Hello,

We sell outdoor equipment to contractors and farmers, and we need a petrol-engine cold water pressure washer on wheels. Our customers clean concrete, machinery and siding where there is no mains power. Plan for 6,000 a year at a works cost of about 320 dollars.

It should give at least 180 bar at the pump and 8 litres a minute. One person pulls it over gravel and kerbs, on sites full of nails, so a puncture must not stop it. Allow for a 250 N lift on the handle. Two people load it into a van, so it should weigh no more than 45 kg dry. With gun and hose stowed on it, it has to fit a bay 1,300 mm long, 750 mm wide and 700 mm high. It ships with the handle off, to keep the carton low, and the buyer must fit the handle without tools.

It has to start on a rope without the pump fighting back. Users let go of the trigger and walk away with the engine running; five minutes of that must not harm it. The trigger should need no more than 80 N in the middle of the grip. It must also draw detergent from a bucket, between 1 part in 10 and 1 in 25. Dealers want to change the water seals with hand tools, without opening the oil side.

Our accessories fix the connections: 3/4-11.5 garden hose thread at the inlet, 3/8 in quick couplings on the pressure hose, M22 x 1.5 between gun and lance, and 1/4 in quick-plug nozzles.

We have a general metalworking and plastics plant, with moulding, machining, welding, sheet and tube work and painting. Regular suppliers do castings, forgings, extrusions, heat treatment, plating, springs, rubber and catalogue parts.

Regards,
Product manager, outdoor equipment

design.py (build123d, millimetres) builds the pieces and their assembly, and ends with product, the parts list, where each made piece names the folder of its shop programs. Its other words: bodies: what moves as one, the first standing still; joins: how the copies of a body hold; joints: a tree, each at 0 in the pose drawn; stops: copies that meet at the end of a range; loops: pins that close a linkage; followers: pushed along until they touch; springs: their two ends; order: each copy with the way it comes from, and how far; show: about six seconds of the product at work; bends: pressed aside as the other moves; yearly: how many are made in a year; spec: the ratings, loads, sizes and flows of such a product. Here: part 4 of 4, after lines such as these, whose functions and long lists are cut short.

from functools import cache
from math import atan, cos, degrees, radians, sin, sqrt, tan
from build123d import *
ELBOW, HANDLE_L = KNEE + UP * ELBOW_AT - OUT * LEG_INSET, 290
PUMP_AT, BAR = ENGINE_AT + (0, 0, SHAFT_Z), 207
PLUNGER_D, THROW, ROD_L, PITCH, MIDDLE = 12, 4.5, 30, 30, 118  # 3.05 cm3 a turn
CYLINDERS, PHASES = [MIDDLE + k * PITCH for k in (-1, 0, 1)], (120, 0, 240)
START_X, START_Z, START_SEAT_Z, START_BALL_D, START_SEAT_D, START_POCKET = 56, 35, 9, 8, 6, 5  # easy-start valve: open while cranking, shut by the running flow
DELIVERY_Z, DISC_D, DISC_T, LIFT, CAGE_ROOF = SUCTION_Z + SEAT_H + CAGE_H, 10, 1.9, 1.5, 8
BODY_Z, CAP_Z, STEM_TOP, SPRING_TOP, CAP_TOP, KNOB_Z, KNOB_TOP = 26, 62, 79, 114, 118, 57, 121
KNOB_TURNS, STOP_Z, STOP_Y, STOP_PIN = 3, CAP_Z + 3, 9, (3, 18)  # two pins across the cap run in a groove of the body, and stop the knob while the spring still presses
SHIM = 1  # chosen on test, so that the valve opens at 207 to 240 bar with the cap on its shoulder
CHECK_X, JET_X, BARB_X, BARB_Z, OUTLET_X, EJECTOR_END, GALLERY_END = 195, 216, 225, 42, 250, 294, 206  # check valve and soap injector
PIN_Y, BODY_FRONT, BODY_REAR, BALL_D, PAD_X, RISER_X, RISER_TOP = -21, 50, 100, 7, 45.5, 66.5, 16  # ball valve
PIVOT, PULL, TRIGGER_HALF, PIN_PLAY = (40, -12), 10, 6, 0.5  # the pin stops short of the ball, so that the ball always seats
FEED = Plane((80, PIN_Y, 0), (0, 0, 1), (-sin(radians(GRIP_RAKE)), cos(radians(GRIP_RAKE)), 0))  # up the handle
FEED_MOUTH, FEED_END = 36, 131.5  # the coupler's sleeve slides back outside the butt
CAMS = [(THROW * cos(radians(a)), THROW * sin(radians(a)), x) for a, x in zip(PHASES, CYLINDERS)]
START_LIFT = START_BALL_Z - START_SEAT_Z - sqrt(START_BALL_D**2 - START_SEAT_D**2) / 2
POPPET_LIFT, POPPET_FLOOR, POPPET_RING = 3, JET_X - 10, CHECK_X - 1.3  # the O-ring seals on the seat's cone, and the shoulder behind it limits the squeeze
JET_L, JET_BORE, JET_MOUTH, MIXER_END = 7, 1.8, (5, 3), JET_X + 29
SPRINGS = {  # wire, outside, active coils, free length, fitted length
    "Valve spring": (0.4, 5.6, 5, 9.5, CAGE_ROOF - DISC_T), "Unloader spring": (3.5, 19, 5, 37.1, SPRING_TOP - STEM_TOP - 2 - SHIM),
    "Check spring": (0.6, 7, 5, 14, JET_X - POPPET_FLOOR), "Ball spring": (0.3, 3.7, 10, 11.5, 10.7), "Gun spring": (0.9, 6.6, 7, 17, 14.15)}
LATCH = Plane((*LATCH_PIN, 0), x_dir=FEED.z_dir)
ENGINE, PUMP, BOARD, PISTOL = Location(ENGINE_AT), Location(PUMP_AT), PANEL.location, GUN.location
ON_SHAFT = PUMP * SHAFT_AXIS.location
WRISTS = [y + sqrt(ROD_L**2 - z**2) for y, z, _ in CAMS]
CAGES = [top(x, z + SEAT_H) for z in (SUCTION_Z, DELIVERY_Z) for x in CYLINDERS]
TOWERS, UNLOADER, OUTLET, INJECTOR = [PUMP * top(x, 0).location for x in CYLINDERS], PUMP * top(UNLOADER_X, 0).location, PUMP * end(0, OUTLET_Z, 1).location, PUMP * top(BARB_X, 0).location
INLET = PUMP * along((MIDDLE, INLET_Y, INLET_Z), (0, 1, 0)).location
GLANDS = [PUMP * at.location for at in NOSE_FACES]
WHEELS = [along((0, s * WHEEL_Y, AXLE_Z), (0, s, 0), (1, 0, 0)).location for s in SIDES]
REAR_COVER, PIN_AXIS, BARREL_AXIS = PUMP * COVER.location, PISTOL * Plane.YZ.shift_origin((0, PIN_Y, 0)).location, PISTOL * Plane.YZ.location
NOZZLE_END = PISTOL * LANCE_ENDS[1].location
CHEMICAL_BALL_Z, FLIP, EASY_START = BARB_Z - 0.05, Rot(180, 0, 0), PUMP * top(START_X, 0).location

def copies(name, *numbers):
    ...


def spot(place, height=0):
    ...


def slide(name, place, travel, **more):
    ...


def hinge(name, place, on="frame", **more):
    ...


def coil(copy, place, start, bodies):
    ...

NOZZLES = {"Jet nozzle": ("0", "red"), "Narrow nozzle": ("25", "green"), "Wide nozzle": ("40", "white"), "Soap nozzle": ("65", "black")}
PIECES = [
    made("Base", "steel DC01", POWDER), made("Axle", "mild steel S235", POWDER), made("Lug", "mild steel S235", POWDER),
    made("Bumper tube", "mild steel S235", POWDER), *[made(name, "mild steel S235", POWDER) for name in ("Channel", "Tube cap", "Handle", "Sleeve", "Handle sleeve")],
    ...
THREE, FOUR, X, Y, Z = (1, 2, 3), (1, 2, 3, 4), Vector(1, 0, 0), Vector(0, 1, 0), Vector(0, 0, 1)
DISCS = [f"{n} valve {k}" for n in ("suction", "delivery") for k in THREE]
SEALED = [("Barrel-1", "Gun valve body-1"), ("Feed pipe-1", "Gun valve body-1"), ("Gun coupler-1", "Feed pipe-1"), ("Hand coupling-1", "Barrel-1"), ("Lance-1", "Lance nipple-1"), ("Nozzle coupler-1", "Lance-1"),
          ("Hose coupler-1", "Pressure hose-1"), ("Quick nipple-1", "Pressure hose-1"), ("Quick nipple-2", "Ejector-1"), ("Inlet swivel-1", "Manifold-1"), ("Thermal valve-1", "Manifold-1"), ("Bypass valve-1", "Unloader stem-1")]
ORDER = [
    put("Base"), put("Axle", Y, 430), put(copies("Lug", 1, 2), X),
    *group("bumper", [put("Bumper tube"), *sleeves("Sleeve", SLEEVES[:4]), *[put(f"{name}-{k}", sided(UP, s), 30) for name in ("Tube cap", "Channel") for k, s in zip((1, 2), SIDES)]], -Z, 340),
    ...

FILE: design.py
product = {
    "name": "Petrol pressure washer",
    "yearly": 6000,
    "pieces": {name: entry for piece in PIECES for name, entry in piece.items()},

    "bodies": {
        "frame": [], "near wheel": ["Tyre-1", "Rim-1"], "far wheel": ["Tyre-2", "Rim-2"],
        "crank": [f"{n}-1" for n in ("Engine shaft", "Key", "Eccentric shaft", "Drive bearing inner", "Bearing spacer", "Far bearing inner", "Drive circlip", "Far circlip")],
        **{f"rod {k}": copies("Connecting rod", k) for k in THREE}, **{f"plunger {k}": [f"Plunger-{k}", f"Wrist pin-{k}"] for k in THREE},
        **{name: copies("Valve disc", k + 1) for k, name in enumerate(DISCS)},
        "bypass": ["Unloader stem-1", "Bypass valve-1", "Spring plate-1", "Shim-1", "Stem O-ring-1", "Piston O-ring-1", "Stem back-up-1", "Piston back-up-1"],
        "pressure": ["Adjusting cap-1", "Stop pin-1", "Stop pin-2", "Unloader knob-1", "Knob screw-1"], "start": ["Start ball-1"],
        "check": ["Check poppet-1", "Check O-ring-1"], "chemical": ["Chemical ball-1"], "trigger": ["Trigger-1"], "latch": ["Trigger latch-1"], "pin": ["Push pin-1", "Pin O-ring-1", "Pin back-up-1"], "ball": ["Gun ball-1"]},
    "joins": [
        *[[n, "Base-1", "weld"] for n in ("Axle-1", "Lug-1", "Lug-2")], *[[n, "Bumper tube-1", "weld"] for n in (*copies("Channel", 1, 2), *copies("Tube cap", 1, 2), *copies("Sleeve", *FOUR))],  # MIG
        *[[n, "Handle-1", "weld"] for n in copies("Handle sleeve", 1, 2)], ["Grip cap-1", "Grip-1", "weld"],  # the cap by ultrasound
        *[[n, "Handle-1", "crimp"] for n in copies("Rivet nut", *FOUR)],  # they bulge behind the wall, and are drawn unset
        *[[f"T-knob-{k}", f"Knob nut-{k}", "overmould"] for k in (1, 2)], *[[f"{name}-1", f"Grommet-{k + 1}", "press"] for k, name in enumerate(NOZZLES)],
        ["Pressure hose-1", "Panel-1", "rests"], ["Grip-1", "Panel-1", "rests"],  # the hose hangs on its hook; the gun is a cantilever between hook and finger
        *[[n, "Panel-1", "snap"] for n in copies("Grommet", 1, 2, 3, 4, 5)], *[[f"{n} circlip-1", "Eccentric shaft-1", "snap"] for n in ("Drive", "Far")],
        *[[f"{n} bearing inner-1", "Eccentric shaft-1", "press"] for n in ("Drive", "Far")], *[[n, "Crankcase-1", "press"] for n in ("Far bearing outer-1", "Side cover-1", *copies("Plunger seal", *THREE))],
        ["Shaft seal-1", "Pump flange-1", "press"], *[[f"Wrist pin-{k}", f"Plunger-{k}", "press"] for k in THREE], ["Injector jet-1", "Ejector-1", "press"], ["Inlet screen-1", "Inlet swivel-1", "press"],
        ["Gun seat-1", "Gun valve body-1", "press"], ["Ball O-ring-1", "Chemical barb-1", "press"], *[[n, "Adjusting cap-1", "press"] for n in copies("Stop pin", 1, 2)],
        ["Bypass seat-1", "Small O-ring-4", "press"], ["Small O-ring-4", "Manifold-1", "press"],  # the O-ring grips the bypass seat, and spring and water hold it on its ledge
        ["Chemical hose-1", "Chemical barb-1", "press"], ["Strainer-1", "Chemical hose-1", "press"],  # stretched over barbs
        *[[a, b, "glue"] for a, b in SEALED]],  # thread locker; the screws of pump and collars get it as well
    "joints": [
        hinge("near wheel", WHEELS[0]), hinge("far wheel", WHEELS[1]), hinge("crank", ON_SHAFT),
        *[hinge(f"rod {k}", ON_SHAFT * Pos(*cam), "crank") for k, cam in zip(THREE, CAMS)],
        *[slide(f"plunger {k}", at, [ROD_L - THROW - w, ROD_L + THROW - w]) for k, at, w in zip(THREE, GLANDS, WRISTS)],
        *[slide(name, PUMP * at.location, [0, LIFT]) for name, at in zip(DISCS, CAGES)],
        slide("bypass", UNLOADER, [0, LIFT]), {**hinge("pressure", UNLOADER), "type": "screw", "pitch": 1.5, "range": [0, 360 * KNOB_TURNS]},
        slide("check", OUTLET, [0, POPPET_LIFT]), slide("chemical", INJECTOR, [-2.5, 0], holds_by="load"), slide("start", EASY_START, [-START_LIFT, 0]),
        hinge("trigger", PISTOL * Pos(*PIVOT), range=[0, PULL], holds_by="hand"), hinge("latch", PISTOL * LATCH.location, range=[0, 90], holds_by=["Latch spring-1", "Trigger latch-1"]),
        slide("pin", PIN_AXIS, [0, 2]), slide("ball", PIN_AXIS, [0, 2 - PIN_PLAY])],
    "stops": [
        *[{"joint": name, "at": LIFT, "between": [f"Valve disc-{k + 1}", f"Valve cage-{k + 1}"]} for k, name in enumerate(DISCS)],
        {"joint": "bypass", "at": 0, "between": ["Bypass valve-1", "Bypass seat-1"]}, {"joint": "bypass", "at": LIFT, "between": ["Bypass valve-1", "Unloader body-1"]},
        {"joint": "pressure", "at": 360 * KNOB_TURNS, "between": ["Stop pin-1", "Unloader body-1"]}, {"joint": "pressure", "at": 0, "between": ["Adjusting cap-1", "Unloader body-1"]},
        {"joint": "start", "at": 0, "between": ["Start ball-1", "Start plug-1"]}, {"joint": "start", "at": -START_LIFT, "between": ["Start ball-1", "Manifold-1"]},
        {"joint": "check", "at": POPPET_LIFT, "between": ["Check poppet-1", "Ejector-1"]}, {"joint": "trigger", "at": PULL, "between": ["Trigger-1", "Left gun shell-1"]},
        {"joint": "trigger", "at": 0, "between": ["Trigger-1", "Left gun shell-1"]}, *[{"joint": "latch", "at": at, "between": ["Trigger latch-1", "Left gun shell-1"]} for at in (0, 90)]],
    "loops": [{"between": [f"rod {k}", f"plunger {k}"], "at": spot(ON_SHAFT * Pos(w, 0, x)), "axis": [1, 0, 0]} for k, x, w in zip(THREE, CYLINDERS, WRISTS)],
    "followers": [{"joint": "pin", "between": ["Push pin-1", "Trigger-1"], "toward": -1}, {"joint": "ball", "between": ["Gun ball-1", "Push pin-1"], "toward": -1}],
    "bends": [["Latch spring-1", "Trigger latch-1"]],
    "springs": [
        coil("Valve spring-7", EASY_START, START_SEAT_Z - START_POCKET, ("frame", "start")),
        *[coil(f"Valve spring-{k + 1}", PUMP * at.location, DISC_T, (name, "frame")) for k, (name, at) in enumerate(zip(DISCS, CAGES))],
        coil("Unloader spring-1", UNLOADER, STEM_TOP + 2 + SHIM, ("bypass", "pressure")), coil("Check spring-1", OUTLET, POPPET_FLOOR, ("check", "frame")),
        coil("Ball spring-1", INJECTOR, BARB_Z - 12, ("frame", "chemical")), coil("Gun spring-1", PIN_AXIS, BODY_REAR - 7 - SPRINGS["Gun spring"][4], ("ball", "frame"))],
    "order": ORDER,
    "spec": {
        "grams": 40000, "mates": [["Manifold-1", "G3/8"], ["Lance nipple-1", "M22x1.5"]],
        "work": [{"drive": "crank", "by": "motor", "out": "plunger 1", "travel": 2 * THROW, "newtons": 2340, "rated": 12400},
                 {"drive": "trigger", "by": "hand", "out": "ball", "travel": 1.5, "newtons": 410}],
        "loads": [*[{"in": n, "bar": BAR} for n in ("Manifold-1", "Gun valve body-1", "Barrel-1", "Lance-1")], {"joint": "crank", "newton_metres": 12.4},
                  {"on": "Handle-1", "newtons": 250, "way": [0, 0, 1], "at": spot(BOARD * Pos(HANDLE_L, 0))}],
        "flows": [{"of": "water", "bar": BAR, "in": spot(INLET, -5), "out": spot(OUTLET, EJECTOR_END - 5), "bore": JET_BORE,
                   "open": {**{name: LIFT for name in DISCS}, "check": POPPET_LIFT, "start": -START_LIFT}, "shut": {**{name: 0 for name in DISCS}, "check": 0, "start": -START_LIFT}},
                  {"of": "water", "bar": BAR, "in": spot(PISTOL * FEED.location, 5 - FEED_END), "out": spot(NOZZLE_END, -5), "bore": 1.2, "open": {"trigger": PULL}, "shut": {"trigger": 0}}]},
    "show": [{"move": {"pressure": 720}, "seconds": 1}, {"move": {"crank": 1080, "trigger": PULL, "start": -START_LIFT, "check": POPPET_LIFT}, "seconds": 2, "steady": True},
             {"move": {"trigger": 0, "check": 0, "bypass": LIFT}, "seconds": 0.5}, {"move": {"latch": 90}, "seconds": 0.5}, {"move": {"near wheel": 360, "far wheel": -360}, "seconds": 2}],
}
